**Kick-off: dual-arm tabletop manipulation robot**

Our manipulation-learning group records people teaching household and packing tasks, then lets the robot repeat them. It needs 50 identical robots a year, built and serviced by our own lab technicians. Each has two six-axis arms with grippers, and a head with sensors.

What it must do:
- Each arm handles 1.5 kg anywhere in its reach. A lift or a placing lasts a few seconds.
- Reach is at least 650 mm from shoulder to grasp point.
- Each hand, pointing straight down, can grasp at the bench on the robot's centre line, 350 mm ahead of the line through the arms' bases.
- The grippers open to at least 75 mm with parallel faces, and each finger presses with at least 60 N.
- Cameras see what each hand grasps, the shared area from above, and across the bench from low down. The robot also hears and speaks.

What it must fit:
- It bolts to our benches with four M8 bolts from below, on a pattern 150 mm wide and 120 mm deep.
- Without the arms, the body stays within 750 mm wide, 450 mm deep and 750 mm high.
- Two people lift it into place, so it weighs no more than 25 kg.
- It runs from a separate 24 V, 500 W supply. No mains enters the robot.
- One USB cable goes to the computer, which stands beside the bench.

Safety and service:
- A stop button on the robot, and another at the operator's place, make both arms go down under control. The arms' power is off within 4 s.
- One set of spare arm parts serves both sides, and an arm comes off complete with its cables.

The robots work indoors in dry rooms at 15 to 30 °C. Nobody washes them down.

The designer's answer:

**What the load asks**

The hard case is an arm stretched level with 1.5 kg in the hand. The links are 264 mm from shoulder to elbow, then 245 mm forward and 60 mm up to the wrist's pitch axis. From there it is 70 mm to the yaw axis, 29 mm to the flange and 145 mm to the grasp point. With the wrist straight, the reach is 264 + √(489² + 60²) = 757 mm. The payload alone asks 1.5 × 9.81 × 0.757 = 11 N m of the shoulder.

**Where the arms stand, and what moves them**

| Choice | Taken | Alternative, and why it loses |
|---|---|---|
| Arm position | On a low beam, 560 mm apart | Hung from a beam at the 750 mm limit, the shoulders are about 637 mm up. A hand pointing down then gets only 250 mm forward on the centre line; 350 is asked. Set 90 mm lower it would reach, but on a post some 500 mm taller than the low beam's, which sways more |
| Drives | Large servo modules at J1 to J3, small ones beyond | Small ones throughout: 7 N m peak against 14 at the elbow. Large ones throughout: 62 g more at each of four places adds 1.4 N m at the shoulder, which has 2 to spare |
| Hands | Two equal arms | Mirrored arms need two sets of spares |
| Fingers | Sliding on guides | A 100 mm pivoted finger swings 22° to open 37.5 mm, so its faces are parallel at one width only |
| White covers | Printed or formed | Fifty sets a year do not carry an injection mould for each shape |

On the low beam the shoulder is 158 mm above the bench. A hand grasping 20 mm above the bench, pointing down, puts the pitch axis at 264 mm. That axis reaches √(516² − 106²) + 20 = 525 mm from the base axis, or √(525² − 280²) = 444 mm forward on the centre line.

**Torque, axis by axis**

Totals include the arm's own weight. They are estimates, to be confirmed on the first arm.

| Axis | Payload alone | Total | Module, rated / peak |
|---|---|---|---|
| J1 base | no gravity load | acceleration only | 9 / 27 N m |
| J2 shoulder | 11 | 25 | 9 / 27 |
| J3 elbow | 7.3 | 14 | 9 / 27 |
| J4 pitch | 3.6 | 5.3 | 3 / 7 |
| J5 yaw | 2.6 | 3.2 | 3 / 7 |
| J6 roll | 0.7, held 50 mm off axis | about 1 | 3 / 7 |

Full payload at full stretch is therefore a brief duty, over rated and under peak. J2 keeps only 2 N m for acceleration there, so stretched moves must be slow.

**Joints and links**

J1 hangs in a turned cup inside the beam, which keeps the shoulder low. At J2 and J3 the module sits between two cheeks. One cheek takes the output; the other runs on a 6803 bearing. Dowels carry the torque: 27 N m over 32 mm is 840 N each at the shoulder, and over 23 mm it is 1170 N at the elbow.

The links are 45 mm square tubes with 1.5 mm walls. The full 27 N m would give a nominal stress of about 10 MPa even at the upper arm's cable outlet. The flat sides take screws and cable fittings. Each end sits on a 15 mm spigot with 0.6 mm of play, filled with epoxy in a jig that sets the axes parallel, and has four M4 screws.

The wrist hangs on one side of J4. With the hand yawed square, the payload tilts that module's bearing with 1.5 × 9.81 × 0.196 = 2.9 N m. J1's bearing takes the whole tipping moment, about 26 N m at full stretch. Both need a test.

**Gripper**

An 18-tooth pinion of module 1 drives two racks, so both fingers move equally. Each travels 42 mm. The drive is limited to 1.35 N m, which gives 1.35 / (2 × 0.009) = 75 N a finger.

At the very tip that force tilts the guide with 75 × 0.089 = 6.7 N m. A long MGN9H carriage bears 18.6 N m static. The carriages stand still and the rails travel with the fingers.

**Frame and stand**

A 60 mm aluminium tube with 5 mm walls carries both arm seats, and a second one stands up as the spine. A welded steel stand joins them to the bench. With both arms stretched forward the 50 × 3 mm post sees about 75 N m, or some 10 MPa. The arms would tip a loose robot: about 50 N m over 140 mm puts some 360 N on the two rear bench bolts.

**Pieces and how they are made**

| Pieces | Material | Process, and what it asks |
|---|---|---|
| Arm bases, idler hubs, tool flanges, gripper housings | Aluminium 6061-T6 | Turned, then milled or drilled; diameters that must run true cut in one chucking, or one held in a collet while the other is cut |
| Turntables, cheeks, holders, clamp caps, bridges, wrist pieces, finger carriers, rail plates, arm seats | Aluminium 6061-T6 | Milled; rounded inside corners |
| Link tubes, beam core, spine | Aluminium 6063-T6 | Sawn and drilled; the upper arm's cable slot milled |
| Gusset, holder plates; bearing covers | Aluminium 6061-T6; 5052-H32 | Laser cut, flat |
| Beam floor, rear panel, camera bracket | Aluminium 5052-H32 | Laser cut, folded |
| Stand | Steel S235 | Laser cut or sawn, welded, powder coated |
| Pinions, racks | Stainless steel 420 | Pinions hobbed, racks milled; hardened |
| Pinion hubs | Aluminium 7075-T6 | Turned |
| Fingers, camera parts, front carrier, cable ducts | PA12 | Printed in powder |
| Beam covers, head, stand hood | PA12 | Printed in powder, painted |
| Column shells, shell bosses | ABS | Shells formed from sheet, with 3° draft; bosses from rod |
| Finger pads | NBR | Laser cut from sheet |
| Power and bus boards | FR4 | Circuit boards on standoffs |

The main bought parts are the 14 servo modules, guides, bearings, cameras, microphones, speakers, USB hub, sockets and stop button.

**Seeing the work**

The wrist camera's lens has the grasp point about 24° off its axis, inside a 100° view. The head's depth camera looks 58° down; the point 350 mm ahead lies about 12° off its axis. A fourth camera looks out low in the column.

**Power, cables and stopping**

One four-wire lead runs from module to module with 24 V and CAN. A thin USB cable follows the arm to its camera. Both loop past the moving joints, between ties, clamps and plugs.

Two 7.5 A arm fuses and a 1.1 A auxiliary fuse allow 16.1 A, or 386 W. Sinking arms feed power back; a 4.7 Ω resistor takes 25.9² / 4.7 = 143 W of it, but only briefly, as its housing is a 50 W size.

The stop button sits on the rear panel, and the operator's stop station plugs in there. On a stop from either, the controller sets the arms down in 2 s. One channel then cuts their power at 2.9 s, the other at 3.5 s.

**Building and servicing**

1. Weld the stand; bolt on core, spine, gusset, seats and floor.
2. Fit the bases and turntables.
3. Bond each link, then lay in its modules with their leads already plugged.
4. Add wrist, gripper and camera.
5. Fit rear panel, sensors, the beam's rear covers and the harnesses; sweep every joint by hand.
6. Close the other covers.

To remove an arm, take off the stand hood, the column shells and the arm's front beam cover. Part the plugs and the USB coupling, cut the cables' tie and draw them out through the rear cover. Then take that cover off and undo four M5 screws.

**Check against the brief**

| Target | Verdict |
|---|---|
| 1.5 kg anywhere | Torque to be confirmed with the brakes fitted: an estimated 25 of 27 N m at J2 without them. Heating over repeated lifts and the tilt on J1's and J4's bearings to be tested |
| Reach 650 mm | Met: 757 mm |
| Bench grasp 350 mm ahead | Met: 444 mm |
| Opening 75 mm, parallel | Met: 84 mm |
| 60 N a finger | To be tested: 75 N before friction; a fifth lost would leave just 60 N |
| Views, hearing, speech | Fitted; picture and sound to be tested |
| Four M8 on 150 × 120 mm | Met |
| Body 750 × 450 × 750 mm | Met: 672 × 390 × 661 mm, without cable plugs |
| 25 kg | Met by estimate: 21.5 kg, which leaves 3.5 kg for the brakes and their mounts |
| 24 V, 500 W, no mains inside | Met in steady running: 386 W at the fuses' ratings; short peaks to be tested |
| One USB cable | Met: one socket for the computer. Whether the wrist and column cameras fit together in its USB 2 share is to be worked out from their picture sizes and rates |
| Controlled stop, power off in 4 s | 3.5 s intended; to be tested |
| One set of arm spares | Met |
| Arm off with its cables | Met |
| Dry room, 15 to 30 °C | No washdown seals needed; temperature to be tested |
| 50 a year | Met in the choice of processes: no injection moulds |
| Built and serviced by the lab's technicians | Not shown yet: to be tried on the first robot, above all the welding and the bonding in the jig |

The joints have no brakes. If power fails, shorting the motors slows an arm's fall but does not hold it. An arm can come down on someone's hands that way, so safety on a power failure is missed. Before release J2 to J5 of both arms must get modules with brakes that spring shut without power, and mounts with room for them; the model doesn't have these yet. The room has to be worked out first: the 62 mm between the cheeks at J2 and J3 takes no longer module, and J5's module ends 5 mm above J6's. So has the mass, as J2 must keep part of its spare 2 N m: 100 g more at each of J3, J4 and J5 takes 0.1 × 9.81 × (0.264 + 0.514 + 0.584) = 1.3 N m of it.

A weak spot that stays open:
- Held without end, an arm manages only about 0.5 kg with the hand level, even close in, and its own weight only out to about 440 mm. The controller therefore watches module temperatures and sets the load down before a module trips. Before release, the root-mean-square torque, which sets the heating, over the recorded tasks must be worked out for each joint; where it passes the rated figure, that joint needs a stronger module.

design.py (build123d, millimetres) builds the pieces and their assembly, and ends with product, the parts list, where each made piece names the folder of its shop programs. Its other words: bodies: what moves as one, the first standing still; joins: how the copies of a body hold; joints: a tree, each at 0 in the pose drawn; stops: copies that meet at the end of a range; couples: gears, screws, belts and cables; order: each copy with the way it comes from, and how far; show: about six seconds of the product at work; stands: false if it is held, hung or bolted down; mounted: what a wall, door or bench holds; yearly: how many are made in a year; spec: the ratings, loads, sizes and flows of such a product; drives: what moves each axis; tools: tool points with their payload; harnesses: wires and cables with their ends, holds and runs, cut to length. Part 1 of 4:

FILE: design.py
"""Dual-arm tabletop manipulation robot: two six-axis arms with grippers on a crossbeam, and a sensor column between them."""

import functools
import math
from collections import defaultdict, namedtuple

from build123d import *


# ---------------------------------------------------------------- axes
# In a link's frame x points forward, y to the arm's left and z up, with the arm folded.
DECK = 110  # the arms' deck above the bench; heights in the body count from it
ARM_X = 280
SHOULDER_X, SHOULDER_Z = 20, 48
UPPER_ARM = 264
FOREARM, FOREARM_Z = 245, 60
WRIST_X, FLANGE_X, GRASP_X = 70, 29, 145
STROKE = 42  # of each finger
RANGES = [(-180, 150), (0, 200), (0, 180), (-90, 90), (-90, 90), (-115, 115)]  # over the beam's deck the controller ends J2 at 180
POSE = {"right": (24.5, 88, 43, -18, 4.5, -3), "left": (-17.5, 44, 42.5, -30, -15, -8)}
OPENING = {"right": 19, "left": 0}

# ---------------------------------------------------------------- servo modules
LARGE_D, LARGE_L, SMALL_D, SMALL_L = 57, 53, 56, 46
OUTPUT_D, OUTPUT_L, OUTPUT_PROUD = 35, 8, 1
OUTPUT_PCD, FRONT_PCD, BACK_PCD, MODULE_TAP = 27, 50, 38, 6
OUTPUT_HOLE = 36
PILOT_D, PILOT_L, PILOT_PLAY = 12, 1.5, 0.04
SOCKET_R, SOCKET_W, SOCKET_T, SOCKET_DEPTH = 24, 20.6, 5.6, 6.2  # XT30 2+2
CONTACT_D, CONTACT_L, CONTACT_SPRING, CONTACTS = 2, 5, 0.02, (-7.5, -2.5)  # XT30 split pins
LARGE_SOCKETS = [(4, 21 - LARGE_L), (-4, 21 - LARGE_L)]
SMALL_SOCKETS = [(0, 12 - SMALL_L), (0, 5 - SMALL_L)]
PLUG_H = 7.5
PLUG_EXITS = {"Straight plug": ((10.5, 0, 0), (1, 0, 0)), "Side plug": ((4.5, 13, 0), (0, 1, 0)), "Reverse side plug": ((4.5, -13, 0), (0, -1, 0)), "Flag plug": ((4.5, 0, -5), (0, 0, -1))}
BEARING_BORE, BEARING_D, BEARING_W = 17, 26, 5  # 6803
BEARING_SEAT, BEARING_FLOAT = BEARING_D + 0.01, 0.4  # H7: the outer ring floats, and the module's bearing locates the joint
SKIRT_D, SKIRT_L, SKIRT_PLAY = 60, 2.5, 0.02  # the idler hub's rim, which centres it on the module's case
DOWEL_PRESS, DOWEL_PLAY, DOWELS = 0.02, 0.02, {3: 10, 4: 12}  # ISO 2338 m6, diameter and length

# ---------------------------------------------------------------- base and shoulder
PLATE = 4
BASE_D, BASE_BORE, BASE_H, FOOT_D, FOOT_T, FOOT_PCD = 62, 58, 52, 90, 4, 78
TABLE_D, TABLE_Z0, TABLE_Z1 = 76, 1, 11
TABLE_HUB_T = TABLE_Z1 + PLATE - OUTPUT_PROUD  # solid down to the output of J1, with a counterbore for each screw
STOP_AT, STOP_GROOVE, STOP_DEPTH, STOP_BEYOND = 90, 6.2, 2.5, 2
BUFFER_X, BUFFER_D, BUFFER_H, BUFFER_STUD, BUFFER_SINK = -31.5, 10, 15, 6, 1  # the folded upper arm rests here
FORK = 31  # half the room between two cheeks
CHEEK_T, CHEEK_HUB_T, CHEEK_R, CHEEK_FOOT = 5.5, 7.5, 25, 20
CHEEK_SCREWS, CHEEK_DOWELS = [(-7, 6.5), (7, 6.5)], [(-16, 6.5), (16, 6.5)]  # each dowel bears 840 N at the peak of J2
DRIVE_Y = -27  # output faces of J2 and J3
HUB_GRIP = 5  # under the heads of the output screws

# ---------------------------------------------------------------- long links
TUBE, TUBE_WALL, TUBE_R = 45, 1.5, 10
SPIGOT_L, SPIGOT_PLAY = 15, 0.6  # enters the narrowest tube; toughened epoxy fills the play and bears 1.3 MPa at 27 N m
WINDOW_W, WINDOW_H, WINDOW_R, WINDOW_LIP = 33, 38, 7, 2
TUBE_SCREW_X, TUBE_SCREW_Z = 7, 8.5
RING_R, BRIDGE_X0, BRIDGE_X1, BRIDGE_Z = 30, 36, 42, 25
SADDLE_Y0, SADDLE_Y1, SADDLE_GAP, EAR_Z, EAR_X, CLAMP_R, CLAMP_SPLIT = 14, 23, 18, 34.5, 10, 31.5, 0.25
UPPER_TUBE = UPPER_ARM - 2 * BRIDGE_X1
GROMMET_X, GROMMET_Z = -74, -5
ENTRY_L, ENTRY_W = 26, 12  # a slot that a lead's plug passes, shut by a slit grommet
TIE_HOLE, SADDLE_TIE_R, SADDLE_TIE_ANGLE = 3, 31.5, 135
OUTLET_X, OUTLET_Y, OUTLET_HOLE = -180, 7, 8  # the camera's cable leaves the upper arm here, plug first
ELBOW_T, ELBOW_X0, ELBOW_X1, ELBOW_Z0, ELBOW_Z1 = 12, 10, 20, 36, 84
ELBOW_OUTLINE = [(ELBOW_X1, ELBOW_Z1), (6, ELBOW_Z1), (-25, 10), (-25, -10), (-10, -25), (10, -25), (25, -10), (25, 12), (ELBOW_X1, ELBOW_Z0)]
ELBOW_POCKET, ELBOW_SKIN = [(-18, 20), (19.5, 20), (17, 33), (8.5, 36), (8.5, 81)], 2
ELBOW_SCREWS = [(15, 41.5), (15, 78.5)]
ELBOW_DOWELS = [(15, 48.5), (15, 71.5)]  # each bears 1170 N at the peak of J3
COVER, COVER_T, COVER_SCREW = 34, 1, 26
WRIST_BRIDGE_X0, WRIST_BRIDGE_X1, WRIST_BRIDGE_Z = 38, 45, 24
FORE_TUBE = FOREARM - ELBOW_X1 - WRIST_BRIDGE_X1
DUCT_X0, DUCT_Y, DUCT_L, DUCT_W, DUCT_H, DUCT_GRIP = 52, -5, 136, 14, 5.5, 8

# ---------------------------------------------------------------- wrist
PITCH_Y = -22  # output face of J4
BRACKET_Y0, BRACKET_Y1, BRACKET_R = -32, -26, 19
CROSS_X0, CROSS_X1, CROSS_Y, CROSS_Z0, CROSS_Z1 = 31, 39, 18, 38, 50
CAP_D, CAP_BORE, CAP_TOP, LUG_T = 60, 57, 84, 6
CAP_GROOVE = 6.6  # the stop of J5, under the cap's roof
BRACKET_TOP, TIE_Y = CROSS_Z1 + LUG_T, (BRACKET_Y0 + BRACKET_Y1) / 2
LUG_SCREWS, CLAMP_FOOT = [(35, -10), (35, 10)], 2
LEDGE_END, LEDGE_GAP, LUG_DOWELS, LUG_DOWEL_IN = 46, 1, [(41, -14.5), (41, 14.5)], 5.5  # the cap's seat reaches round the module of J5
BRACKET_ROOT = [(CROSS_X1, 14), (CROSS_X1, BRACKET_TOP), (CROSS_X0, BRACKET_TOP)]
PITCH_STOP_D, PITCH_STOP_H, PITCH_STOP_LEVERS = 6, 3.5, (15, 28)
ARCH_W, ARCH_H = 10, 6
YAW_Z = CAP_TOP - HUB_GRIP  # output face of J5
LINK_TOP, LINK_BACK = YAW_Z - SMALL_L, FLANGE_X - SMALL_L
LINK_FRONT, LINK_HALF = 26, 19
HEEL, BUMPER_Z, BUMPER_D, BUMPER_H = [(LINK_HALF, -33), (8, -40)], -34, 12, 6  # the folded wrist rests on the module of J2
ROLL_TIE_R, ROLL_TIE_ANGLE = 30, -62  # the lead across J6 is held here on both sides

# ---------------------------------------------------------------- gripper; its pieces stand on the tool axis, z
FLANGE_T, FLANGE_RECESS, HOUSING_D, HOUSING_MOUTH, HOUSING_BORE, HOUSING_PLAY = 9, 38, 61, 58, 56.4, 0.06
HOUSING_Z0, GRIP_Z, HOUSING_Z1, RADIAL_Z = 1, 56, 58, 5.5
PLUG_WINDOW, KEY_SLOT = (-22, 13, 10.5, 27), 3.05
TOP_WINDOW_W, TOP_WINDOW_H, TOP_WINDOW_Z = 14, 7, 17
RAIL_PLATE_Z = HOUSING_Z1 + PLATE
RAIL_Y, RAIL_W, RAIL_H, RAIL_L, RAIL_PITCH, RAIL_X, GUIDE_H = 26.5, 9, 6.5, 85, 20, -1.5, 10  # MGN9
CARRIAGE_L, CARRIAGE_W, CARRIAGE_H, CARRIAGE_X, CARRIAGE_HOLES = 39.9, 20, 8, 19, (16, 15)  # MGN9H: 18.6 N m static; a tip pinch asks 6.7 in pitch and 2 in yaw
DATUM_Y, DATUM_H, RIB_H = RAIL_Y - CARRIAGE_W / 2, 2, 1.2  # the carriages bear on the plate's ridge, rack and rail on the carrier's rib: these set the mesh
GEAR_M, PINION_TEETH, GEAR_W, BACKLASH, PINION_BORE, PINION_PRESS = 1, 18, 6, 0.08, 8, 0.05  # the pinion sits H7/u8 on its hub
PINION_R = GEAR_M * PINION_TEETH / 2
PINION_Z = RAIL_PLATE_Z + GUIDE_H - GEAR_W - 0.5
RACK_X0, RACK_X1, RACK_BACK, RACK_SCREWS = -49, 30, 16, [(6, 13), (26, 13)]
RACK_STOP_X = CARRIAGE_X - CARRIAGE_L / 2 - STROKE - 1.9
CARRIER_Z0 = RAIL_PLATE_Z + GUIDE_H
CARRIER_Z1, CARRIER_X0, BALLS_Z = CARRIER_Z0 + 6, 1.5, CARRIER_Z0 - 4.7
FINGER_W, FINGER_HALF, FINGER_KNEE, FINGER_TIP, FINGER_WALL, FINGER_FLOOR = 33, 29, 84, 156, 2.2, 5.5
FINGER_BACK = [(FINGER_W, FINGER_KNEE), (17, 108), (10, 133), (5, FINGER_TIP)]
FINGER_EDGE = [(FINGER_HALF, FINGER_KNEE), (15.5, 108), (8.5, 133), (3.5, FINGER_TIP)]
FINGER_BAYS, FINGER_SCREWS = [(CARRIER_Z1 + FINGER_FLOOR, 100), (102, 124), (126, 143)], [(16, -6.5), (16, 6.5)]
TIP_BAY_DEPTH = 1.2
PAD_T, PAD_Z0, PAD_HALF = 1.5, 104, 12
CAMERA_AT, CAMERA_TILT, HOOD, HOOD_L, LID_T, HOOD_SCREW = (0, 86, 57), 25, 44, 26, 3, 18.5
COLLAR_Z0, COLLAR_Z1, COLLAR_D, COLLAR_EAR, COLLAR_SCREW = 24, 40, 66, 40, 36.5
BOARD_CAM, BOARD_CAM_HOLE, LENS_D, LENS_L, CAM_POST = 32, 14, 14, 17, 6
USB_D, LEAD_D, WRIST_LEAD_D, TRUNK_D, TIE_H, CABLE_SQUEEZE = 2.6, 5.6, 5.2, 6.4, 3.5, 0.2
CLAMP_GROOVE_W, CLAMP_GROOVE_H = 3.2, USB_D - CABLE_SQUEEZE  # the cable clamp presses the camera's cable on the wrist cap

# ---------------------------------------------------------------- beam, column and head
WALL, SEAM = 2.5, 0.3
BEAM_X, BEAM_Y0, BEAM_Y1, BEAM_Z0, BEAM_Z1, BEAM_R = 336, -105, 60, -65, 20, 52
STEP_X0, STEP_X1, LEDGE_X, LEDGE_Z, SWEEP_X = 222, 239, 68, 27, 102
SLOT_XS, SLOT_Z, SLOT_L, SLOT_W = (142, 258), -55, 12, 6.2
POST_Y, POST_L = -67, 45
COLUMN_X, COLUMN_Y0, COLUMN_PART, COLUMN_Y1, COLUMN_Z0, COLUMN_Z1, DRAFT = 76, -123, -80, 0, -66, 424, 3
RECESS_X, RECESS_FLOOR_X, RECESS_Y, RECESS_Z, RECESS_FLOOR_Z = 62, 49, -105, 61, 69
MIC_Z, MIC_PCD, MIC_HOLE = 130, 54, 5
GRILLE_Z, GRILLE_COLUMNS, GRILLE_ROWS, GRILLE_PITCH, GRILLE_ROW, GRILLE_HOLE = 18, 28, 13, 4.5, 3.9, 2
FRONT_LENS_Z, FRONT_LENS_HOLE, CHIN_Z, CHIN_Y, NOSE_W, NOSE_Z, NOSE_LEAN = -33, 16, -10, -109, 42, -49, (0.47, 0.24)
HEAD_Y, HEAD_Z, HEAD_R, HEAD_RIM, HORN_Y, HORN_Z, HORN_R, HORN_X0, HORN_X1 = -135, 478, 53.5, 0.5, -122, 552, 12, 58, 70
HEAD_WIDEST, HEAD_NOSE_X = -65, 66
GAZE, VISOR_W, VISOR_H = 58, 100, 25
DEPTH_CAM_W, DEPTH_CAM_H, DEPTH_CAM_R, DEPTH_CAM_HOLES = 90, 25, 23, 45  # RealSense D435
STAND_X, STAND_Y0, STAND_Y1, STAND_Z1, STAND_R = 98, 62, 174, 192, 22

# ---------------------------------------------------------------- frame and electrics
CORE, CORE_WALL, CORE_X, CORE_Y, CORE_Z, SPINE_Z1 = 60, 5, 212, -45, -20, 500
CORE_Y0, CORE_Y1, CORE_Z0, CORE_Z1 = CORE_Y - CORE / 2, CORE_Y + CORE / 2, CORE_Z - CORE / 2, CORE_Z + CORE / 2
TEE_X, TEE_Z, GUSSET_T, FLANGE_PLATE_T = 64, 72, 4, 5
TEE_CORE, TEE_SPINE = [(x, z) for x in (-52, 52) for z in (-35, -5)], [(x, z) for x in (-16, 16) for z in (36, 60)]
SEAT_T, SEAT_X0, SEAT_Y0, SEAT_Y1 = 10, 130, BEAM_Y0 + 2 * WALL, BEAM_Y1 - 2 * WALL
SEAT_SCREWS, FLOOR_SCREWS = [(x, y) for x in (145, 197) for y in (-59, -31)], [(170, -93), (170, 48), (305, -62)]
SEAT_Z0, FLOOR_T = CORE_Z0 - SEAT_T, 1.5
STEEL_WALL, STAND_POST_Y, SOLE_T, SOLE_Y0, SOLE_Y1 = 3, 98, 8, -10, 198
STAND_TUBE = 50
SOLE_Z = SOLE_T - DECK
SOLE_X, HOOD_FOOT_R, HOOD_FOOT_T, HOOD_FEET = 102, 4.5, 6, [(-94.5, 65), (94.5, 65)]
PANEL_T, PANEL_X, PANEL_Z1, PANEL_FEET = 2, 92, 180, [(x, 189) for x in (-81, -27, 27, 81)]
HOOD_BOSSES, PASSAGE_X = [(x, z) for x in (-86, 86) for z in (-82, 160)], 66
SHELL_BOSSES, BOSS_D, REAR_SPACERS, HEAD_SCREWS = [(x, z) for x in (-16, 16) for z in (85, 360)], 14, [(x, z) for x in (-16, 16) for z in (110, 390)], [(-16, 488), (16, 488)]
REAR_WALL, REAR_SPACER = 3.3, 12
REAR_Y = CORE_Y1 + REAR_SPACER + REAR_WALL
HEAD_BACK_SCREWS, BRACKET_SCREWS = [(-16, 460), (16, 460)], [(-16, 414), (16, 414)]
CARRIER_SCREWS, CARRIER_Y, SPEAKER_X, SPEAKER_Y, SPEAKER, SPEAKER_HOLE = [(0, -5), (0, 24)], -98, 38, -115, 40, 16
MIC_SCREWS, MIC_SPACER = [(-18, MIC_Z - 18), (18, MIC_Z + 18)], 20
HUB_Y, HUB_Z, HUB_SIZE, HUB_EARS = -50, 240, (26, 84, 56), 68
RESISTOR_AT, RESISTOR_SIZE, RESISTOR_HOLES, RESISTOR_FOOT, RESISTOR_TAG = (-36, 116), (49, 14, 15), (39.7, 21.4), 2.5, 35  # 50 W housing
INLET_AT, REMOTE_AT, HOST_AT, STOP_BUTTON_AT = (-55, -74), (-55, -40), (55, -45), (42, 158)
POWER_AT, POWER_SIZE, BUS_AT, BUS_SIZE, BOARD_T, BOARD_EDGE, STANDOFF_L = (0, 34), (128, 104), (42, 112), (60, 44), 1.6, 4.5, 10

# ================================================================ holes
X, Y, Z = Vector(1, 0, 0), Vector(0, 1, 0), Vector(0, 0, 1)
PITCH = {2: 0.4, 2.5: 0.45, 3: 0.5, 4: 0.7, 5: 0.8, 8: 1.25}
CLEARANCE = {2: 2.4, 2.2: 2.6, 2.5: 2.9, 2.9: 3.4, 3: 3.4, 4: 4.5, 5: 5.5}
COUNTERBORE = {2: 4.3, 2.5: 5, 3: 6, 4: 7.5}
SINK = 2.24  # ISO 10642 head, in thread diameters
LOW = (Align.CENTER, Align.CENTER, Align.MIN)
Holes = namedtuple("Holes", "spots way d depth thread thread_depth sink counter counter_depth ream ream_depth", defaults=(0,) * 7)


def passing(m, spots, way, depth, sunk=False, counter=0):
    """Clearance holes for screws of size m."""
    return Holes(spots, way, CLEARANCE[m], depth, 0, 0, SINK * m * sunk, counter and COUNTERBORE[m], counter)


def tapped(m, spots, way, depth, blind=False):
    """Tapped holes; a blind one is drilled three pitches deeper."""
    return Holes(spots, way, m - PITCH[m], depth + 3 * PITCH[m] * blind, m, depth)


def reamed(d, spots, way, depth, blind=False):
    """Dowel holes with a lead-in; a blind one is drilled 1 mm deeper."""
    return Holes(spots, way, round(d) - 0.2, depth + blind, sink=round(d) + 0.6, ream=d, ream_depth=depth)


def ring(pcd, count, start=0):
    return [(pcd / 2 * math.cos(a), pcd / 2 * math.sin(a)) for a in (math.radians(start + 360 * k / count) for k in range(count))]


def corners(w, h, at=(0, 0)):
    return [(at[0] + u * w / 2, at[1] + v * h / 2) for u in (-1, 1) for v in (-1, 1)]


def at_x(x, spots):
    return [Vector(x, y, z) for y, z in spots]


def at_y(y, spots):
    return [Vector(x, y, z) for x, z in spots]


def at_z(z, spots):
    return [Vector(x, y, z) for x, y in spots]


def both(spots):
    """A pattern and its copy, half a turn round."""
    return [*spots, *((-u, -v) for u, v in spots)]


def rod(spots, way, d, length, mode=Mode.ADD):
    """Cylinders that start at the spots."""
    with Locations(*(Plane(spot, z_dir=way) for spot in spots)):
        Cylinder(d / 2, length, align=LOW, mode=mode)


def block(x0, x1, y0, y1, z0, z1, mode=Mode.ADD):
    with Locations(((x0 + x1) / 2, (y0 + y1) / 2, (z0 + z1) / 2)):
        Box(abs(x1 - x0), abs(y1 - y0), abs(z1 - z0), mode=mode)


def drill(piece):
    """Cuts the piece's table of holes."""
    for h in HOLES[piece].values():
        for d, depth in ((h.d, h.depth * (h.depth > h.thread_depth + h.ream_depth)), (h.thread, h.thread_depth), (h.ream, h.ream_depth), (h.counter, h.counter_depth)):
            if d and depth:
                rod(h.spots, h.way, d, depth, Mode.SUBTRACT)
        if h.depth > h.ream_depth > 0:  # the drill's point
            with Locations(*(Plane(spot + h.way * h.depth, z_dir=h.way) for spot in h.spots)):
                Cone(h.d / 2, 0, 0.3 * h.d, align=LOW, mode=Mode.SUBTRACT)
        if h.sink:
            with Locations(*(Plane(spot, z_dir=h.way) for spot in h.spots)):
                Cone(h.sink / 2, 1, h.sink / 2 - 1, align=LOW, mode=Mode.SUBTRACT)


def side(y):
    """A sketch plane (x, z) at y; it extrudes toward -y."""
    return Plane.XZ.offset(-y)


def tangent_angle(r, point, turn):
    """Where the tangent from the point touches a circle about the origin, in radians."""
    return math.atan2(point[1], point[0]) + turn * math.acos(r / math.hypot(*point))


def eye(r, root):
    """Sketches a circle about the origin, with tangents to the two ends of a line of points that runs anticlockwise."""
    touch = []
    for point, turn in ((root[0], -1), (root[-1], 1)):
        a = tangent_angle(r, point, turn)
        touch.append(Vector(r * math.cos(a), r * math.sin(a)))
    far = -(Vector(root[0]).normalized() + Vector(root[-1]).normalized()).normalized() * r
    points = [touch[0], *map(Vector, root), touch[1]]
    add(Face(Wire([*(Edge.make_line(a, b) for a, b in zip(points, points[1:])), Edge.make_three_point_arc(touch[1], far, touch[0])])))


def outline(points, mode=Mode.ADD):
    """Sketches a polygon where its points lie."""
    area = sum(a[0] * b[1] - b[0] * a[1] for a, b in zip(points, [*points[1:], points[0]]))
    Polygon(*(points if area > 0 else points[::-1]), align=None, mode=mode)


OUTPUT_RING, FRONT_RING, BACK_RING = ring(OUTPUT_PCD, 6), ring(FRONT_PCD, 6), ring(BACK_PCD, 4, 45)
SPIGOT = TUBE - 2 * TUBE_WALL - SPIGOT_PLAY
RING_Y, IDLER_Y = DRIVE_Y + OUTPUT_PROUD, DRIVE_Y + LARGE_L
WRIST_RING_Y, WRIST_BACK_Y = PITCH_Y + OUTPUT_PROUD, PITCH_Y + SMALL_L
CARRIAGE_SCREWS = both(corners(*CARRIAGE_HOLES, (CARRIAGE_X, RAIL_Y)))
RAIL_HOLES = [(RAIL_X + RAIL_PITCH * k, RAIL_Y) for k in (1.5, 0.5, -0.5, -1.5)]
RIDGE_SCREWS, PLATE_SCREWS = FRONT_RING[::3], FRONT_RING[2::3]
RADIALS = [Vector(*spot) for spot in ring(2, 4, 45)]
CAM_SCREWS = both([(BOARD_CAM_HOLE, BOARD_CAM_HOLE)])
POWER_SCREWS = corners(*(v - 2 * BOARD_EDGE for v in POWER_SIZE)) + both([(12, POWER_SIZE[1] / 2 - BOARD_EDGE)])
RESISTOR_SCREWS = corners(*RESISTOR_HOLES)[::3]
CHEEK_DOWEL_IN = DOWELS[4] - CHEEK_T + 0.5
BUS_SCREWS = corners(*(v - 2 * BOARD_EDGE for v in BUS_SIZE))
STANDOFFS = [(at[0] + u, at[1] + v) for at, spots in ((POWER_AT, POWER_SCREWS), (BUS_AT, BUS_SCREWS)) for u, v in spots]
GRILLE = [((k - (GRILLE_COLUMNS - 1 - row % 2) / 2) * GRILLE_PITCH, GRILLE_Z + (row - GRILLE_ROWS // 2) * GRILLE_ROW) for row in range(GRILLE_ROWS) for k in range(GRILLE_COLUMNS - row % 2)]


def tube_pair(x, z=0):
    return [(x, z - TUBE_SCREW_Z), (x, z + TUBE_SCREW_Z)]


def spigot_holes(x, z=0):
    return {f"tube {s}": tapped(4, at_y(s * SPIGOT / 2, tube_pair(x, z)), -s * Y, (SPIGOT - WINDOW_W) / 2) for s in (-1, 1)}


def tube_holes(length):
    return {f"{end} {s}": passing(4, at_y(s * TUBE / 2, tube_pair(x)), -s * Y, TUBE_WALL) for end, x in (("near", TUBE_SCREW_X), ("far", length - TUBE_SCREW_X)) for s in (-1, 1)}


def module_holes(length):
    return {"front": tapped(3, at_z(-OUTPUT_PROUD, FRONT_RING), -Z, MODULE_TAP), "back": tapped(3, at_z(-length, BACK_RING), Z, MODULE_TAP)}


def hub_holes(y, face):
    return passing(3, at_y(y, OUTPUT_RING), Y, face - y, counter=face - y - HUB_GRIP)


def fork_holes(screws, dowels):
    """Where the two cheeks of a fork are screwed and dowelled on."""
    return {**{f"cheek {s}": tapped(4, at_y(s * FORK, screws), -s * Y, 9.5, True) for s in (-1, 1)},
            **{f"dowel {s}": reamed(4 - DOWEL_PRESS, at_y(s * FORK, dowels), -s * Y, CHEEK_DOWEL_IN, True) for s in (-1, 1)}}


def from_shoulder(spots):
    return [(x - SHOULDER_X, z - SHOULDER_Z) for x, z in spots]


def from_cap(spots):
    return [(x - WRIST_X, y) for x, y in spots]


def seat_holes(s):
    spots = lambda pattern: [(s * u, v) for u, v in pattern]
    slots = spots([(x, SLOT_Z) for x in SLOT_XS])
    return {"core": tapped(5, at_z(CORE_Z0, spots(SEAT_SCREWS)), -Z, SEAT_T),
            "base": tapped(5, at_z(-BASE_H, spots([(ARM_X + u, v) for u, v in ring(FOOT_PCD, 4, 45)])), -Z, -BASE_H - SEAT_Z0),
            "floor": tapped(3, at_z(CORE_Z0, spots([*FLOOR_SCREWS, (ARM_X, POST_Y)])), -Z, SEAT_T),
            "front": tapped(3, at_y(SEAT_Y0, slots), Y, 7, True), "rear": tapped(3, at_y(SEAT_Y1, slots), -Y, 7, True)}


CORE_SEATS = [(s * x, y) for s in (-1, 1) for x, y in SEAT_SCREWS]
HOLES = {
    "Large module case": module_holes(LARGE_L),
    "Small module case": module_holes(SMALL_L),
    "Module output": {"flange": tapped(3, at_z(0, OUTPUT_RING), -Z, MODULE_TAP)},
    "Arm base": {"module": passing(3, at_z(0, FRONT_RING[1:3] + FRONT_RING[4:]), -Z, PLATE, True), "stop": passing(3, at_z(0, FRONT_RING[::3]), -Z, PLATE),
                 "foot": passing(5, at_z(FOOT_T - BASE_H, ring(FOOT_PCD, 4, 45)), -Z, FOOT_T)},
    "Turntable": {"output": passing(3, at_z(TABLE_Z1, OUTPUT_RING), -Z, TABLE_HUB_T, counter=TABLE_HUB_T - HUB_GRIP),
                  "buffer": tapped(4, [Vector(BUFFER_X, 0, TABLE_Z1)], -Z, TABLE_Z1 - TABLE_Z0)._replace(counter=BUFFER_D + 0.5, counter_depth=BUFFER_SINK), **fork_holes(CHEEK_SCREWS, CHEEK_DOWELS)},
    **{name: {"foot": passing(4, at_y(s * (FORK + CHEEK_T), from_shoulder(CHEEK_SCREWS)), -s * Y, CHEEK_T),
              "dowel": reamed(4 + DOWEL_PLAY, at_y(s * FORK, from_shoulder(CHEEK_DOWELS)), s * Y, CHEEK_T),
              **({"output": hub_holes(-FORK - CHEEK_HUB_T, DRIVE_Y)} if s < 0 else {})} for name, s in (("Shoulder drive cheek", -1), ("Shoulder idler cheek", 1))},
    **{name: {"bridge": passing(4, at_y(s * (FORK + ELBOW_T), ELBOW_SCREWS), -s * Y, ELBOW_T, counter=7 * (s < 0)),
              "dowel": reamed(4 + DOWEL_PLAY, at_y(s * FORK, ELBOW_DOWELS), s * Y, CHEEK_T, True),
              **({"output": hub_holes(-FORK - ELBOW_T, DRIVE_Y)} if s < 0 else {"cover": tapped(3, at_y(FORK + ELBOW_T, corners(COVER_SCREW, COVER_SCREW)), -Y, 6, True)})}
       for name, s in (("Elbow drive cheek", -1), ("Elbow idler cheek", 1))},
    "Bearing cover": {"screws": passing(3, at_y(FORK + ELBOW_T + COVER_T, corners(COVER_SCREW, COVER_SCREW)), -Y, COVER_T)},
    "Module holder": {"module": passing(3, at_y(RING_Y - PLATE, FRONT_RING), Y, PLATE, True), **spigot_holes(-BRIDGE_X1 - TUBE_SCREW_X),
                      "cap": tapped(2.5, at_x(-CLAMP_SPLIT, [((SADDLE_Y0 + SADDLE_Y1) / 2, z) for z in (-CLAMP_R, CLAMP_R)]), -X, 6.6, True),
                      "tie": Holes(at_y(SADDLE_Y1, ring(2 * SADDLE_TIE_R, 1, SADDLE_TIE_ANGLE)), -Y, TIE_HOLE, SADDLE_Y1 - SADDLE_Y0)},
    "Clamp cap": {"screws": passing(2.5, at_x(EAR_X, [((SADDLE_Y0 + SADDLE_Y1) / 2, z) for z in (-CLAMP_R, CLAMP_R)]), -X, EAR_X - CLAMP_SPLIT)},
    "Idler hub": {"module": passing(3, at_z(3, BACK_RING), -Z, 3, True)},
    "Upper arm tube": {**tube_holes(UPPER_TUBE), "outlet": Holes(at_z(-TUBE / 2, [(UPPER_ARM - BRIDGE_X1 + OUTLET_X, OUTLET_Y)]), Z, OUTLET_HOLE, TUBE_WALL)},
    "Forearm tube": tube_holes(FORE_TUBE),
    "Elbow bridge": {**spigot_holes(ELBOW_X1 + TUBE_SCREW_X, FOREARM_Z), **fork_holes(ELBOW_SCREWS, ELBOW_DOWELS)},
    "Wrist holder": {"module": passing(3, at_y(WRIST_RING_Y - PLATE, FRONT_RING), Y, PLATE, True), **spigot_holes(-WRIST_BRIDGE_X1 - TUBE_SCREW_X),
                     "plate": tapped(3, at_y(WRIST_BACK_Y, tube_pair(-(WRIST_BRIDGE_X0 + WRIST_BRIDGE_X1) / 2)), -Y, WRIST_BACK_Y - WINDOW_W / 2)},
    "Holder plate": {"module": passing(3, at_y(WRIST_BACK_Y + 3, BACK_RING), -Y, 3), "bridge": passing(3, at_y(WRIST_BACK_Y + 3, tube_pair(-(WRIST_BRIDGE_X0 + WRIST_BRIDGE_X1) / 2)), -Y, 3)},
    "Wrist bracket": {"output": hub_holes(BRACKET_Y0, PITCH_Y), "cap": tapped(4, at_z(CROSS_Z1, LUG_SCREWS), -Z, CROSS_Z1 - CROSS_Z0),
                      "dowel": reamed(3 - DOWEL_PRESS, at_z(CROSS_Z1, LUG_DOWELS), -Z, LUG_DOWEL_IN, True), "tie": Holes([Vector(CROSS_X1, TIE_Y, BRACKET_TOP - 3)], -X, TIE_HOLE, 14)},
    "Wrist cap": {"output": passing(3, at_z(CAP_TOP, OUTPUT_RING[::2]), -Z, HUB_GRIP), "lug": passing(4, at_z(CROSS_Z1 + LUG_T, from_cap(LUG_SCREWS)), -Z, LUG_T),
                  "dowel": reamed(3 + DOWEL_PLAY, at_z(CROSS_Z1, from_cap(LUG_DOWELS)), Z, LUG_T)},
    "Wrist link": {"yaw": passing(3, at_z(LINK_TOP, BACK_RING), -Z, PLATE), "head": Holes(at_z(LINK_TOP - PLATE, BACK_RING), Z, 0, 0, counter=COUNTERBORE[3], counter_depth=1.5),
                   "roll": passing(3, at_x(LINK_BACK - PLATE, BACK_RING), X, PLATE, True), "tie": Holes(at_x(LINK_BACK - PLATE, ring(2 * ROLL_TIE_R, 1, ROLL_TIE_ANGLE)), X, TIE_HOLE, PLATE)},
    "Tool flange": {"output": passing(3, at_z(3, OUTPUT_RING), -Z, 3), "dowel": reamed(3 - DOWEL_PRESS, [Vector(0, HOUSING_MOUTH / 2, RADIAL_Z)], -Y, (HOUSING_MOUTH - FLANGE_RECESS) / 2 + 0.5),
                    **{f"radial {k}": tapped(3, [r * HOUSING_MOUTH / 2 + Z * RADIAL_Z], -r, (HOUSING_MOUTH - FLANGE_RECESS) / 2 + 0.5) for k, r in enumerate(RADIALS)}},
    "Gripper housing": {"module": passing(3, at_z(HOUSING_Z1, RIDGE_SCREWS + PLATE_SCREWS), -Z, 3), **{f"radial {k}": passing(3, [r * HOUSING_D / 2 + Z * RADIAL_Z], -r, 2.5) for k, r in enumerate(RADIALS)}},
    "Rail plate": {"module": passing(3, at_z(RAIL_PLATE_Z, PLATE_SCREWS), -Z, PLATE, True), "ridge": passing(3, at_z(RAIL_PLATE_Z + DATUM_H, RIDGE_SCREWS), -Z, PLATE + DATUM_H, True),
                   "carriage": passing(3, at_z(HOUSING_Z1, CARRIAGE_SCREWS), Z, PLATE, counter=1.9)},
    "Carriage": {"top": tapped(3, at_z(RAIL_PLATE_Z, CARRIAGE_SCREWS[:4]), Z, 3, True)},
    "Rail": {"screws": passing(3, at_z(CARRIER_Z0 - RAIL_H, RAIL_HOLES[:2]), Z, RAIL_H, counter=3.5), "spare": passing(3, at_z(CARRIER_Z0 - RAIL_H, RAIL_HOLES[2:]), Z, RAIL_H, counter=3.5)},
    "Pinion hub": {"output": passing(3, at_z(GRIP_Z + 3, OUTPUT_RING[::2]), -Z, 3, True)},
    "Rack": {"carrier": tapped(2.5, at_z(CARRIER_Z0, RACK_SCREWS), -Z, GEAR_W), "stop": tapped(2, at_y(RACK_BACK, [(RACK_STOP_X, CARRIER_Z0 - GEAR_W / 2)]), -Y, 3.6, True)},
    "Finger carrier": {"rack": passing(2.5, at_z(CARRIER_Z1, RACK_SCREWS), -Z, 6, counter=3), "rail": tapped(3, at_z(CARRIER_Z1, RAIL_HOLES[:2]), -Z, 6), "finger": tapped(3, at_z(CARRIER_Z1, FINGER_SCREWS), -Z, 5)},
    "Finger": {"screws": passing(3, at_z(CARRIER_Z1 + FINGER_FLOOR, FINGER_SCREWS), -Z, FINGER_FLOOR)},
    "Cable clamp": {"screws": passing(3, at_z(CAP_TOP + CLAMP_FOOT, OUTPUT_RING[2::2]), -Z, CLAMP_FOOT)},
    "Right arm seat": seat_holes(-1),
    "Left arm seat": seat_holes(1),
    "Beam core": {"access": Holes(at_z(CORE_Z1, CORE_SEATS), -Z, 11, CORE_WALL), "seats": passing(5, at_z(CORE_Z0 + CORE_WALL, CORE_SEATS), -Z, CORE_WALL),
                  "gusset": tapped(5, at_y(CORE_Y0, TEE_CORE), Y, CORE_WALL), "stand": tapped(5, at_y(CORE_Y1, TEE_CORE), -Y, CORE_WALL), "carrier": tapped(4, at_y(CORE_Y0, CARRIER_SCREWS[:1]), Y, CORE_WALL)},
    "Spine": {"gusset": tapped(5, at_y(CORE_Y0, TEE_SPINE), Y, CORE_WALL), "stand": tapped(5, at_y(CORE_Y1, TEE_SPINE), -Y, CORE_WALL),
              "front": tapped(4, at_y(CORE_Y0, CARRIER_SCREWS[1:] + BRACKET_SCREWS), Y, CORE_WALL), "microphones": tapped(3, at_y(CORE_Y0, MIC_SCREWS), Y, CORE_WALL),
              "rear": tapped(4, at_y(CORE_Y1, HEAD_BACK_SCREWS), -Y, CORE_WALL), "spacers": tapped(3, at_y(CORE_Y1, REAR_SPACERS), -Y, CORE_WALL),
              "shell": passing(4, at_y(CORE_Y1, SHELL_BOSSES), -Y, CORE_WALL), "head": passing(4, at_y(CORE_Y1, HEAD_SCREWS), -Y, CORE_WALL),
              "far wall": passing(4, at_y(CORE_Y0, SHELL_BOSSES + HEAD_SCREWS), Y, CORE_WALL),
              "hub": tapped(3, at_x(CORE / 2, [(HUB_Y, HUB_Z + s * HUB_EARS / 2) for s in (-1, 1)]), -X, CORE_WALL)},
    "Gusset": {"screws": passing(5, at_y(CORE_Y0 - GUSSET_T, TEE_CORE + TEE_SPINE), Y, GUSSET_T), "carrier": passing(4, at_y(CORE_Y0 - GUSSET_T, CARRIER_SCREWS), Y, GUSSET_T)},
    "Stand flange": {"screws": passing(5, at_y(CORE_Y1 + FLANGE_PLATE_T, TEE_CORE + TEE_SPINE), -Y, FLANGE_PLATE_T)},
    "Stand sole": {"bench": tapped(8, at_z(SOLE_Z, corners(150, 120, (0, 70))), -Z, SOLE_T), "panel": tapped(4, at_z(SOLE_Z, PANEL_FEET), -Z, SOLE_T),
                   "hood": tapped(4, at_z(SOLE_Z, HOOD_FEET), -Z, SOLE_T)},
    "Depth camera": {"back": tapped(3, at_z(0, both([(DEPTH_CAM_HOLES / 2, 0)])), Z, 3.5)},
    "Stand hood": {"feet": passing(4, at_z(SOLE_Z + HOOD_FOOT_T, HOOD_FEET), -Z, HOOD_FOOT_T)},
}


# ================================================================ bought parts of the arm
def module_case(d, length, sockets, size, holes):
    """A servo module's case: output face at z = 0, sockets toward +x."""
    with BuildPart() as case:
        rod([(0, 0, -length)], Z, d, length - OUTPUT_PROUD)
        chamfer(case.edges().filter_by(GeomType.CIRCLE), 0.5)
        rod([(0, 0, -OUTPUT_L)], Z, OUTPUT_D + 0.06, OUTPUT_L, Mode.SUBTRACT)
        with BuildSketch(Plane.YZ.offset(SOCKET_R)):
            with Locations(*sockets):
                Rectangle(size[0] + 6, size[1] + 6)
        extrude(amount=d, mode=Mode.SUBTRACT)
        with BuildSketch(Plane.YZ.offset(SOCKET_R)):
            with Locations(*sockets):
                Rectangle(*size)
        extrude(amount=-SOCKET_DEPTH, mode=Mode.SUBTRACT)
        row = Y if size[0] > size[1] else -Z
        rod([Vector(SOCKET_R - SOCKET_DEPTH, *at) + row * u for at in sockets for u in CONTACTS], X, CONTACT_D, CONTACT_L)
        drill(holes)
    return case.part


def make_large_module_case():
    return module_case(LARGE_D, LARGE_L, LARGE_SOCKETS, (SOCKET_T, SOCKET_W), "Large module case")


def make_small_module_case():
    return module_case(SMALL_D, SMALL_L, SMALL_SOCKETS, (SOCKET_W, SOCKET_T), "Small module case")


def make_module_output():
    with BuildPart() as output:
        rod([(0, 0, 0)], -Z, OUTPUT_D, OUTPUT_L)
        rod([(0, 0, 0)], -Z, PILOT_D, PILOT_L + 0.5, Mode.SUBTRACT)
        drill("Module output")
    return output.part


def make_ring(bore, d, length):
    with BuildPart() as part:
        Cylinder(d / 2, length, align=LOW)
        Cylinder(bore / 2, length, align=LOW, mode=Mode.SUBTRACT)
    return part.part


def make_rail():
    with BuildPart() as rail:
        block(RAIL_X - RAIL_L / 2, RAIL_X + RAIL_L / 2, RAIL_Y - RAIL_W / 2, RAIL_Y + RAIL_W / 2, CARRIER_Z0 - RAIL_H, CARRIER_Z0)
        rod([(RAIL_X - RAIL_L / 2, RAIL_Y + s * RAIL_W / 2, BALLS_Z) for s in (-1, 1)], X, 1.5, RAIL_L, Mode.SUBTRACT)
        drill("Rail")
    return rail.part


def make_carriage():
    x0, x1, half = CARRIAGE_X - CARRIAGE_L / 2, CARRIAGE_X + CARRIAGE_L / 2, RAIL_W / 2 + 0.03
    with BuildPart() as carriage:
        block(x0, x1, RAIL_Y - CARRIAGE_W / 2, RAIL_Y + CARRIAGE_W / 2, RAIL_PLATE_Z, RAIL_PLATE_Z + CARRIAGE_H)
        block(x0, x1, RAIL_Y - half, RAIL_Y + half, CARRIER_Z0 - RAIL_H - 0.05, CARRIER_Z0, Mode.SUBTRACT)
        rod([(x0, RAIL_Y + s * RAIL_W / 2, BALLS_Z) for s in (-1, 1)], X, 1.44, CARRIAGE_L)  # the rows of balls
        drill("Carriage")
    return carriage.part


def make_board_camera():
    """USB camera board with an M12 lens: the board's back at z = 0, its socket at the lower edge."""
    with BuildPart() as camera:
        with BuildSketch():
            RectangleRounded(BOARD_CAM, BOARD_CAM, 2)
        extrude(amount=BOARD_T)
        Box(17, 17, 7, align=LOW)
        Cylinder(LENS_D / 2, LENS_L, align=LOW)
        rod([(0, 0, LENS_L)], -Z, 9, 0.6, Mode.SUBTRACT)
        block(-4, 4, -BOARD_CAM / 2 + 2, -BOARD_CAM / 2 + 6, -4.6, 0)
        rod(at_z(0, CAM_SCREWS), Z, 2.4, BOARD_T, Mode.SUBTRACT)
    return camera.part


def make_grommet(bore, hole, wall):
    """z = 0 is the outer face of the wall."""
    with BuildPart() as grommet:
        with BuildSketch(Plane.XZ):
            r, lip = hole / 2, hole / 2 + 1
            outline([(bore / 2, 1.5), (lip, 1.5), (lip, 0), (r, 0), (r, -wall), (lip, -wall), (r, -wall - 1.5), (bore / 2, -wall - 1.5)])
        revolve()
    return grommet.part


def make_oval_grommet(wall):
    """Slit along one side, so that it closes round a lead that is laid; z = 0 is the outer face of the wall."""
    with BuildPart() as grommet:
        for z, lip, height in ((0, 2, 1.5), (0, 0, -wall), (-wall, 1.5, -1)):
            with BuildSketch(Plane.XY.offset(z)):
                SlotOverall(ENTRY_L + lip, ENTRY_W + lip)
            extrude(amount=height)
        Hole(TRUNK_D / 2 - CABLE_SQUEEZE)
    return grommet.part


def make_dowel(d):
    with BuildPart() as dowel:
        Cylinder(d / 2, DOWELS[d], align=LOW)
        chamfer(dowel.edges().filter_by(GeomType.CIRCLE), 0.1 * d)
    return dowel.part


def make_shoulder_buffer():
    with BuildPart() as buffer:
        Cylinder(BUFFER_D / 2, BUFFER_H, align=LOW)
        fillet(buffer.edges().sort_by(Axis.Z)[-1], 1)
        rod([(0, 0, 0)], -Z, 4, BUFFER_STUD)
    return buffer.part


def make_wrist_bumper():
    with BuildPart() as bumper:
        with BuildSketch(Plane.XZ):
            with BuildLine():
                TangentArc((0, BUMPER_H), (BUMPER_D / 2, 0), tangent=(1, 0))
                Polyline((BUMPER_D / 2, 0), (0, 0), (0, BUMPER_H))
            make_face()
        revolve()
    return bumper.part


def make_plug(piece):
    """XT30 2+2 plug of a lead in its hood: the socket's mouth at x = 0."""
    at, way = map(Vector, PLUG_EXITS[piece])
    with BuildPart() as plug:
        block(0.2 - SOCKET_DEPTH, 0, 0.1 - SOCKET_W / 2, SOCKET_W / 2 - 0.1, 0.1 - SOCKET_T / 2, SOCKET_T / 2 - 0.1)
        rod([(-SOCKET_DEPTH, u, 0) for u in CONTACTS], X, CONTACT_D - CONTACT_SPRING, CONTACT_L + 0.5, Mode.SUBTRACT)
        with BuildSketch(Plane.YZ):
            RectangleRounded(SOCKET_W + 1, SOCKET_T + 1, 1)
        extrude(amount=PLUG_H)
        chamfer(plug.edges().group_by(Axis.X)[-1], 0.6)
        rod([at], -way, LEAD_D - 0.2, 4)
    return plug.part


def make_tie_mount():
    """Self-adhesive saddle for a cable tie; the cable lies along x."""
    with BuildPart() as mount:
        Box(10, 10, 1, align=LOW)
        Box(7, 5, 3.5, align=LOW)
        block(-1.75, 1.75, -3, 3, 1, 2.5, Mode.SUBTRACT)
    return mount.part


def make_screw(kind, m, length):
    """Cap (ISO 4762), button (ISO 7380), countersunk (ISO 10642) or tapping screw."""
    r = m / 2
    if kind == "Cap":
        head, key = {2: (3.8, 1.5), 2.5: (4.5, 2), 3: (5.5, 2.5), 4: (7, 3), 5: (8.5, 4)}[m]
        top, rim = m, [(r, 0), (head / 2, 0), (head / 2, 0.9 * m), (head / 2 - 0.1 * m, m)]
    elif kind == "Button":
        head, key, top = 1.9 * m, {3: 2, 4: 2.5}[m], 0.55 * m
        rim = [(r, 0), (head / 2, 0), (head / 2, 0.15 * top), (0.44 * head, 0.5 * top), (0.25 * head, top)]
    elif kind == "Countersunk":
        head, key, top = SINK * m, {3: 2, 4: 2.5}[m], 0
        rim = [(r, r - head / 2), (head / 2, 0)]
    else:
        head, key, top = 1.9 * m, 0.6 * m, 0.83 * m
        rim = [(r, 0), (head / 2, 0), (head / 2, 0.55 * top), (0.33 * head, top)]
    tip = [(0.3, -length), (r, 0.8 * m - length)] if kind == "Tapping" else [(0.76 * r, -length), (r, 0.12 * m - length)]
    with BuildPart() as screw:
        with BuildSketch(Plane.XZ):
            outline([(0, -length), *tip, *rim, (0, top)])
        revolve()
        with BuildSketch(Plane.XY.offset(top)):
            RegularPolygon(key / 2, 6, major_radius=False)
        extrude(amount=-0.4 * m, mode=Mode.SUBTRACT)
    return screw.part


# ================================================================ base and shoulder
PILOT, LEAD_IN = (PILOT_D - PILOT_PLAY) / 2, 0.5
BASE_PROFILE = [(OUTPUT_HOLE / 2, 0), (BASE_D / 2 - 0.5, 0), (BASE_D / 2, -0.5), (BASE_D / 2, FOOT_T - BASE_H), (FOOT_D / 2 - 0.03, FOOT_T - BASE_H), (FOOT_D / 2 - 0.03, 0.5 - BASE_H),
                (FOOT_D / 2 - 0.53, -BASE_H), (BASE_BORE / 2 + 0.5, -BASE_H), (BASE_BORE / 2, 0.5 - BASE_H), (BASE_BORE / 2, -PLATE), (OUTPUT_HOLE / 2, -PLATE)]
BASE_SLOT_W, BASE_SLOT_Z = 18, -22


def pilot(at, way):
    """The spigot that centres a piece in a module's output."""
    rod([at], way, 2 * PILOT, PILOT_L - 0.3)
    with Locations(Plane(Vector(at) + way * (PILOT_L - 0.3), z_dir=way)):
        Cone(PILOT, PILOT - 0.3, 0.3, align=LOW)


def stop_groove(z, at, limits, width=STOP_GROOVE):
    """The head of a screw in the module's case runs here, and ends the turn just beyond its range"""
    with BuildSketch(Plane.XY.offset(z)) as groove:
        SlotArc(Edge.make_circle(FRONT_PCD / 2, start_angle=at - limits[1] - STOP_BEYOND, end_angle=at - limits[0] + STOP_BEYOND), width)
    extrude(groove.sketch, STOP_DEPTH, dir=Z, mode=Mode.SUBTRACT)


def make_arm_base():
    with BuildPart() as base:
        with BuildSketch(Plane.XZ):
            outline(BASE_PROFILE)
        revolve()
        block(0, FOOT_D, -BASE_SLOT_W / 2, BASE_SLOT_W / 2, -BASE_H, BASE_SLOT_Z, Mode.SUBTRACT)  # way for the plugs
        drill("Arm base")
    return base.part


def make_turntable():
    face = OUTPUT_PROUD - PLATE
    with BuildPart() as table:
        with BuildSketch(Plane.XY.offset(TABLE_Z0)):
            Circle(TABLE_D / 2)
            Rectangle(TABLE_D, 2 * FORK, mode=Mode.INTERSECT)
        extrude(amount=TABLE_Z1 - TABLE_Z0)
        rod([(0, 0, face)], Z, OUTPUT_D, TABLE_Z0 - face)
        pilot((0, 0, face), -Z)
        stop_groove(TABLE_Z0, STOP_AT, RANGES[0])
        drill("Turntable")
    return table.part


def fork_hub(s):
    """A cheek's hub: on the right a boss for the module's output, on the left the idler bearing's seat."""
    if s < 0:
        rod([(0, -FORK, 0)], Y, OUTPUT_D, FORK + DRIVE_Y)
        pilot((0, DRIVE_Y, 0), Y)
    else:
        rod([(0, FORK, 0)], Y, BEARING_SEAT, BEARING_W + BEARING_FLOAT, Mode.SUBTRACT)
        rod([(0, FORK, 0)], Y, BEARING_D - 3.5, BEARING_W + 1, Mode.SUBTRACT)
        with Locations(Plane((0, FORK, 0), z_dir=Y)):
            Cone(BEARING_D / 2 + LEAD_IN, BEARING_D / 2 - LEAD_IN, 2 * LEAD_IN, align=LOW, mode=Mode.SUBTRACT)


def shoulder_cheek(s, name):
    z0, z1 = TABLE_Z0 - SHOULDER_Z, TABLE_Z1 - SHOULDER_Z
    x0, x1 = -CHEEK_FOOT - SHOULDER_X, CHEEK_FOOT - SHOULDER_X
    with BuildPart() as cheek:
        with BuildSketch(side(s * FORK)):
            eye(CHEEK_R - 2, [(x0, z1), (x0, z0), (x1, z0)])
        extrude(amount=-s * CHEEK_T)
        rod([(0, s * FORK, 0)], s * Y, 2 * CHEEK_R, CHEEK_HUB_T)
        fork_hub(s)
        drill(name)
    return cheek.part


def make_shoulder_drive_cheek():
    return shoulder_cheek(-1, "Shoulder drive cheek")


def make_shoulder_idler_cheek():
    return shoulder_cheek(1, "Shoulder idler cheek")

# ================================================================ upper arm and forearm
def spigot(x, way, back, z=0):
    """The hollow square plug that a link tube is screwed onto; its window runs back through the bridge."""
    plane = Plane((x, 0, z), Y, X)
    with BuildSketch(plane) as plug:
        RectangleRounded(SPIGOT, SPIGOT, TUBE_R - TUBE_WALL)
    body = extrude(plug.sketch, way * SPIGOT_L, mode=Mode.PRIVATE).solid()
    add(body.chamfer(LEAD_IN, None, body.edges().group_by(Axis.X)[-(way > 0)]))
    with BuildSketch(plane.offset(way * SPIGOT_L)) as window:
        RectangleRounded(WINDOW_W, WINDOW_H, WINDOW_R)
    extrude(window.sketch, -way * (SPIGOT_L + back), mode=Mode.SUBTRACT)


def make_module_holder():
    with BuildPart() as holder:
        with BuildSketch(side(RING_Y)):
            eye(RING_R, [(-BRIDGE_X0, BRIDGE_Z), (-BRIDGE_X0, -BRIDGE_Z)])
            Circle(OUTPUT_HOLE / 2, mode=Mode.SUBTRACT)
        extrude(amount=PLATE)
        block(-BRIDGE_X1, -BRIDGE_X0, RING_Y - PLATE, IDLER_Y, -BRIDGE_Z, BRIDGE_Z)
        with BuildSketch(side(SADDLE_Y1)):
            half = [(-CLAMP_SPLIT, EAR_Z), (-5, EAR_Z), (-BRIDGE_X0, BRIDGE_Z)]
            outline(half + [(x, -z) for x, z in half[::-1]])
            Circle(LARGE_D / 2, mode=Mode.SUBTRACT)
            Rectangle(2 * BRIDGE_X1, SADDLE_GAP, mode=Mode.SUBTRACT)  # the plugs can be seen here
        extrude(amount=SADDLE_Y1 - SADDLE_Y0)
        spigot(-BRIDGE_X1, -1, BRIDGE_X1 - BRIDGE_X0 + 0.5)
        drill("Module holder")
    return holder.part


def make_clamp_cap():
    with BuildPart() as cap:
        with BuildSketch(side(SADDLE_Y1)):
            Circle(CLAMP_R)
            Rectangle(2 * CLAMP_R, LARGE_D + 1, mode=Mode.INTERSECT)  # room for the screws' heads
            Rectangle(2 * EAR_X, 2 * EAR_Z)
            Circle(LARGE_D / 2, mode=Mode.SUBTRACT)
            with Locations((CLAMP_SPLIT - EAR_Z, 0)):
                Rectangle(2 * EAR_Z, 3 * EAR_Z, mode=Mode.SUBTRACT)
        extrude(amount=SADDLE_Y1 - SADDLE_Y0)
        drill("Clamp cap")
    return cap.part


JOURNAL, IDLER_STEP = (BEARING_BORE + 0.005) / 2, FORK - IDLER_Y  # k5
SKIRT_R = (LARGE_D + SKIRT_PLAY) / 2
IDLER_PROFILE = [(6, 0), (SKIRT_R, 0), (SKIRT_R, 0.3 - SKIRT_L), (SKIRT_R + 0.3, -SKIRT_L), (SKIRT_D / 2, -SKIRT_L), (SKIRT_D / 2, 2.5), (SKIRT_D / 2 - 0.5, 3), (9.75, 3), (9.75, IDLER_STEP), (JOURNAL, IDLER_STEP),
                 (JOURNAL, IDLER_STEP + BEARING_W - 0.5), (JOURNAL - 0.3, IDLER_STEP + BEARING_W), (6, IDLER_STEP + BEARING_W)]


def make_idler_hub():
    with BuildPart() as hub:
        with BuildSketch(Plane.XZ):
            outline(IDLER_PROFILE)
        revolve()
        drill("Idler hub")
    return hub.part


def link_tube(length, name, entries=()):
    with BuildPart() as tube:
        with BuildSketch(Plane.YZ):
            RectangleRounded(TUBE, TUBE, TUBE_R)
            RectangleRounded(TUBE - 2 * TUBE_WALL, TUBE - 2 * TUBE_WALL, TUBE_R - TUBE_WALL, mode=Mode.SUBTRACT)
        extrude(amount=length)
        for at in entries:
            with BuildSketch(side(TUBE / 2)):
                with Locations(at):
                    SlotOverall(ENTRY_L, ENTRY_W)
            extrude(amount=TUBE_WALL, mode=Mode.SUBTRACT)
        drill(name)
    return tube.part


def make_upper_arm_tube():
    return link_tube(UPPER_TUBE, "Upper arm tube", [(UPPER_ARM - BRIDGE_X1 + GROMMET_X, GROMMET_Z)])


def make_forearm_tube():
    return link_tube(FORE_TUBE, "Forearm tube")


def elbow_cheek(s, name):
    with BuildPart() as cheek:
        with BuildSketch(side(s * FORK)) as plan:
            outline(ELBOW_OUTLINE)
            fillet([v for v in plan.vertices() if abs(v.X - ELBOW_X1) > 1], 6)
        extrude(amount=-s * ELBOW_T)
        with BuildSketch(side(s * FORK)) as pocket:
            outline(ELBOW_POCKET)
            fillet(pocket.vertices(), 3.5)
        extrude(amount=-s * (ELBOW_T - ELBOW_SKIN), mode=Mode.SUBTRACT)
        fork_hub(s)
        if s > 0:
            rod([(0, FORK, 0)], Y, BEARING_D - 3.5, ELBOW_T, Mode.SUBTRACT)  # the bearing is inspected and pushed out here
        drill(name)
    return cheek.part


def make_elbow_drive_cheek():
    return elbow_cheek(-1, "Elbow drive cheek")


def make_elbow_idler_cheek():
    return elbow_cheek(1, "Elbow idler cheek")


def make_bearing_cover():
    with BuildPart() as cover:
        with BuildSketch(side(FORK + ELBOW_T)):
            RectangleRounded(COVER, COVER, (COVER - COVER_SCREW) / 2)
        extrude(amount=-COVER_T)
        drill("Bearing cover")
    return cover.part


def make_elbow_bridge():
    with BuildPart() as bridge:
        block(ELBOW_X0, ELBOW_X1, -FORK, FORK, ELBOW_Z0, ELBOW_Z1)
        spigot(ELBOW_X1, 1, ELBOW_X1 - ELBOW_X0, FOREARM_Z)
        fillet(bridge.faces().sort_by(Axis.X)[0].inner_wires()[0].edges(), WINDOW_LIP)  # the lead slides over this edge
        drill("Elbow bridge")
    return bridge.part


def make_cable_duct():
    with BuildPart() as duct:
        with BuildSketch(Plane.YZ):
            with BuildLine():
                ThreePointArc((DUCT_W / 2, 0), (0, DUCT_H), (-DUCT_W / 2, 0))
                Line((-DUCT_W / 2, 0), (DUCT_W / 2, 0))
            make_face()
            SlotOverall(2 * USB_D, USB_D, rotation=90, mode=Mode.SUBTRACT)
        extrude(amount=DUCT_L, dir=X)
        with BuildSketch(Plane.YZ.offset(DUCT_GRIP)):  # only its ends grip the cable
            RectangleRounded(USB_D + 2, 2 * (USB_D + 1), 2)
        extrude(amount=DUCT_L - 2 * DUCT_GRIP, mode=Mode.SUBTRACT)
    return duct.part


WRIST_ROOT = [(-WRIST_BRIDGE_X0, WRIST_BRIDGE_Z), (-WRIST_BRIDGE_X0, -WRIST_BRIDGE_Z)]


def pitch_stops():
    """Two bosses that the edges of the wrist bracket meet just beyond the range of J4."""
    for limit, point, turn, lever in zip(RANGES[3], BRACKET_ROOT[::2], (-1, 1), PITCH_STOP_LEVERS):
        angle = math.degrees(tangent_angle(BRACKET_R, point, turn)) + limit + turn * STOP_BEYOND
        at = Vector(BRACKET_R + PITCH_STOP_D / 2, -turn * lever).rotate(Axis.Z, angle)
        yield at.X, at.Y


def make_wrist_holder():
    with BuildPart() as holder:
        with BuildSketch(side(WRIST_RING_Y)):
            eye(RING_R, WRIST_ROOT)
            Circle(OUTPUT_HOLE / 2, mode=Mode.SUBTRACT)
        extrude(amount=PLATE)
        block(-WRIST_BRIDGE_X1, -WRIST_BRIDGE_X0, WRIST_RING_Y - PLATE, WRIST_BACK_Y, -WRIST_BRIDGE_Z, WRIST_BRIDGE_Z)
        with BuildSketch(side(WRIST_BACK_Y)):  # brow over the module
            eye(RING_R, WRIST_ROOT)
            outline([(-25, 21), (-9, 21), (-9, RING_R), (-25, RING_R)], Mode.INTERSECT)
            Circle(LARGE_D / 2, mode=Mode.SUBTRACT)
        extrude(amount=WRIST_BACK_Y - WRIST_RING_Y)
        spigot(-WRIST_BRIDGE_X1, -1, WRIST_BRIDGE_X1 - WRIST_BRIDGE_X0)
        rod(at_y(WRIST_RING_Y - PLATE, pitch_stops()), -Y, PITCH_STOP_D, PITCH_STOP_H)
        drill("Wrist holder")
    return holder.part


def make_holder_plate():
    with BuildPart() as plate:
        with BuildSketch(side(WRIST_BACK_Y)) as plan:
            eye(WRIST_BRIDGE_Z, [(-WRIST_BRIDGE_X1 - 2, TUBE / 2), (-WRIST_BRIDGE_X1 - 2, -TUBE / 2)])
            fillet(plan.vertices().group_by(Axis.X)[0], 3)
            with Locations((-SOCKET_R - 4.5, 0)):
                RectangleRounded(17, 26, 3, mode=Mode.SUBTRACT)  # the wrist lead's plug passes here
        extrude(amount=-3)
        drill("Holder plate")
    return plate.part


# ================================================================ wrist
def make_wrist_bracket():
    with BuildPart() as bracket:
        with BuildSketch(side(BRACKET_Y1)):
            eye(BRACKET_R, BRACKET_ROOT)
        extrude(amount=BRACKET_Y1 - BRACKET_Y0)
        block(CROSS_X0, LEDGE_END, BRACKET_Y1, CROSS_Y, CROSS_Z0, CROSS_Z1)
        rod([(WRIST_X, 0, CROSS_Z0)], Z, SMALL_D + 2 * LEDGE_GAP, CROSS_Z1 - CROSS_Z0, Mode.SUBTRACT)
        rod([(0, BRACKET_Y1, 0)], Y, OUTPUT_D, PITCH_Y - BRACKET_Y1)
        pilot((0, PITCH_Y, 0), Y)
        drill("Wrist bracket")
    return bracket.part
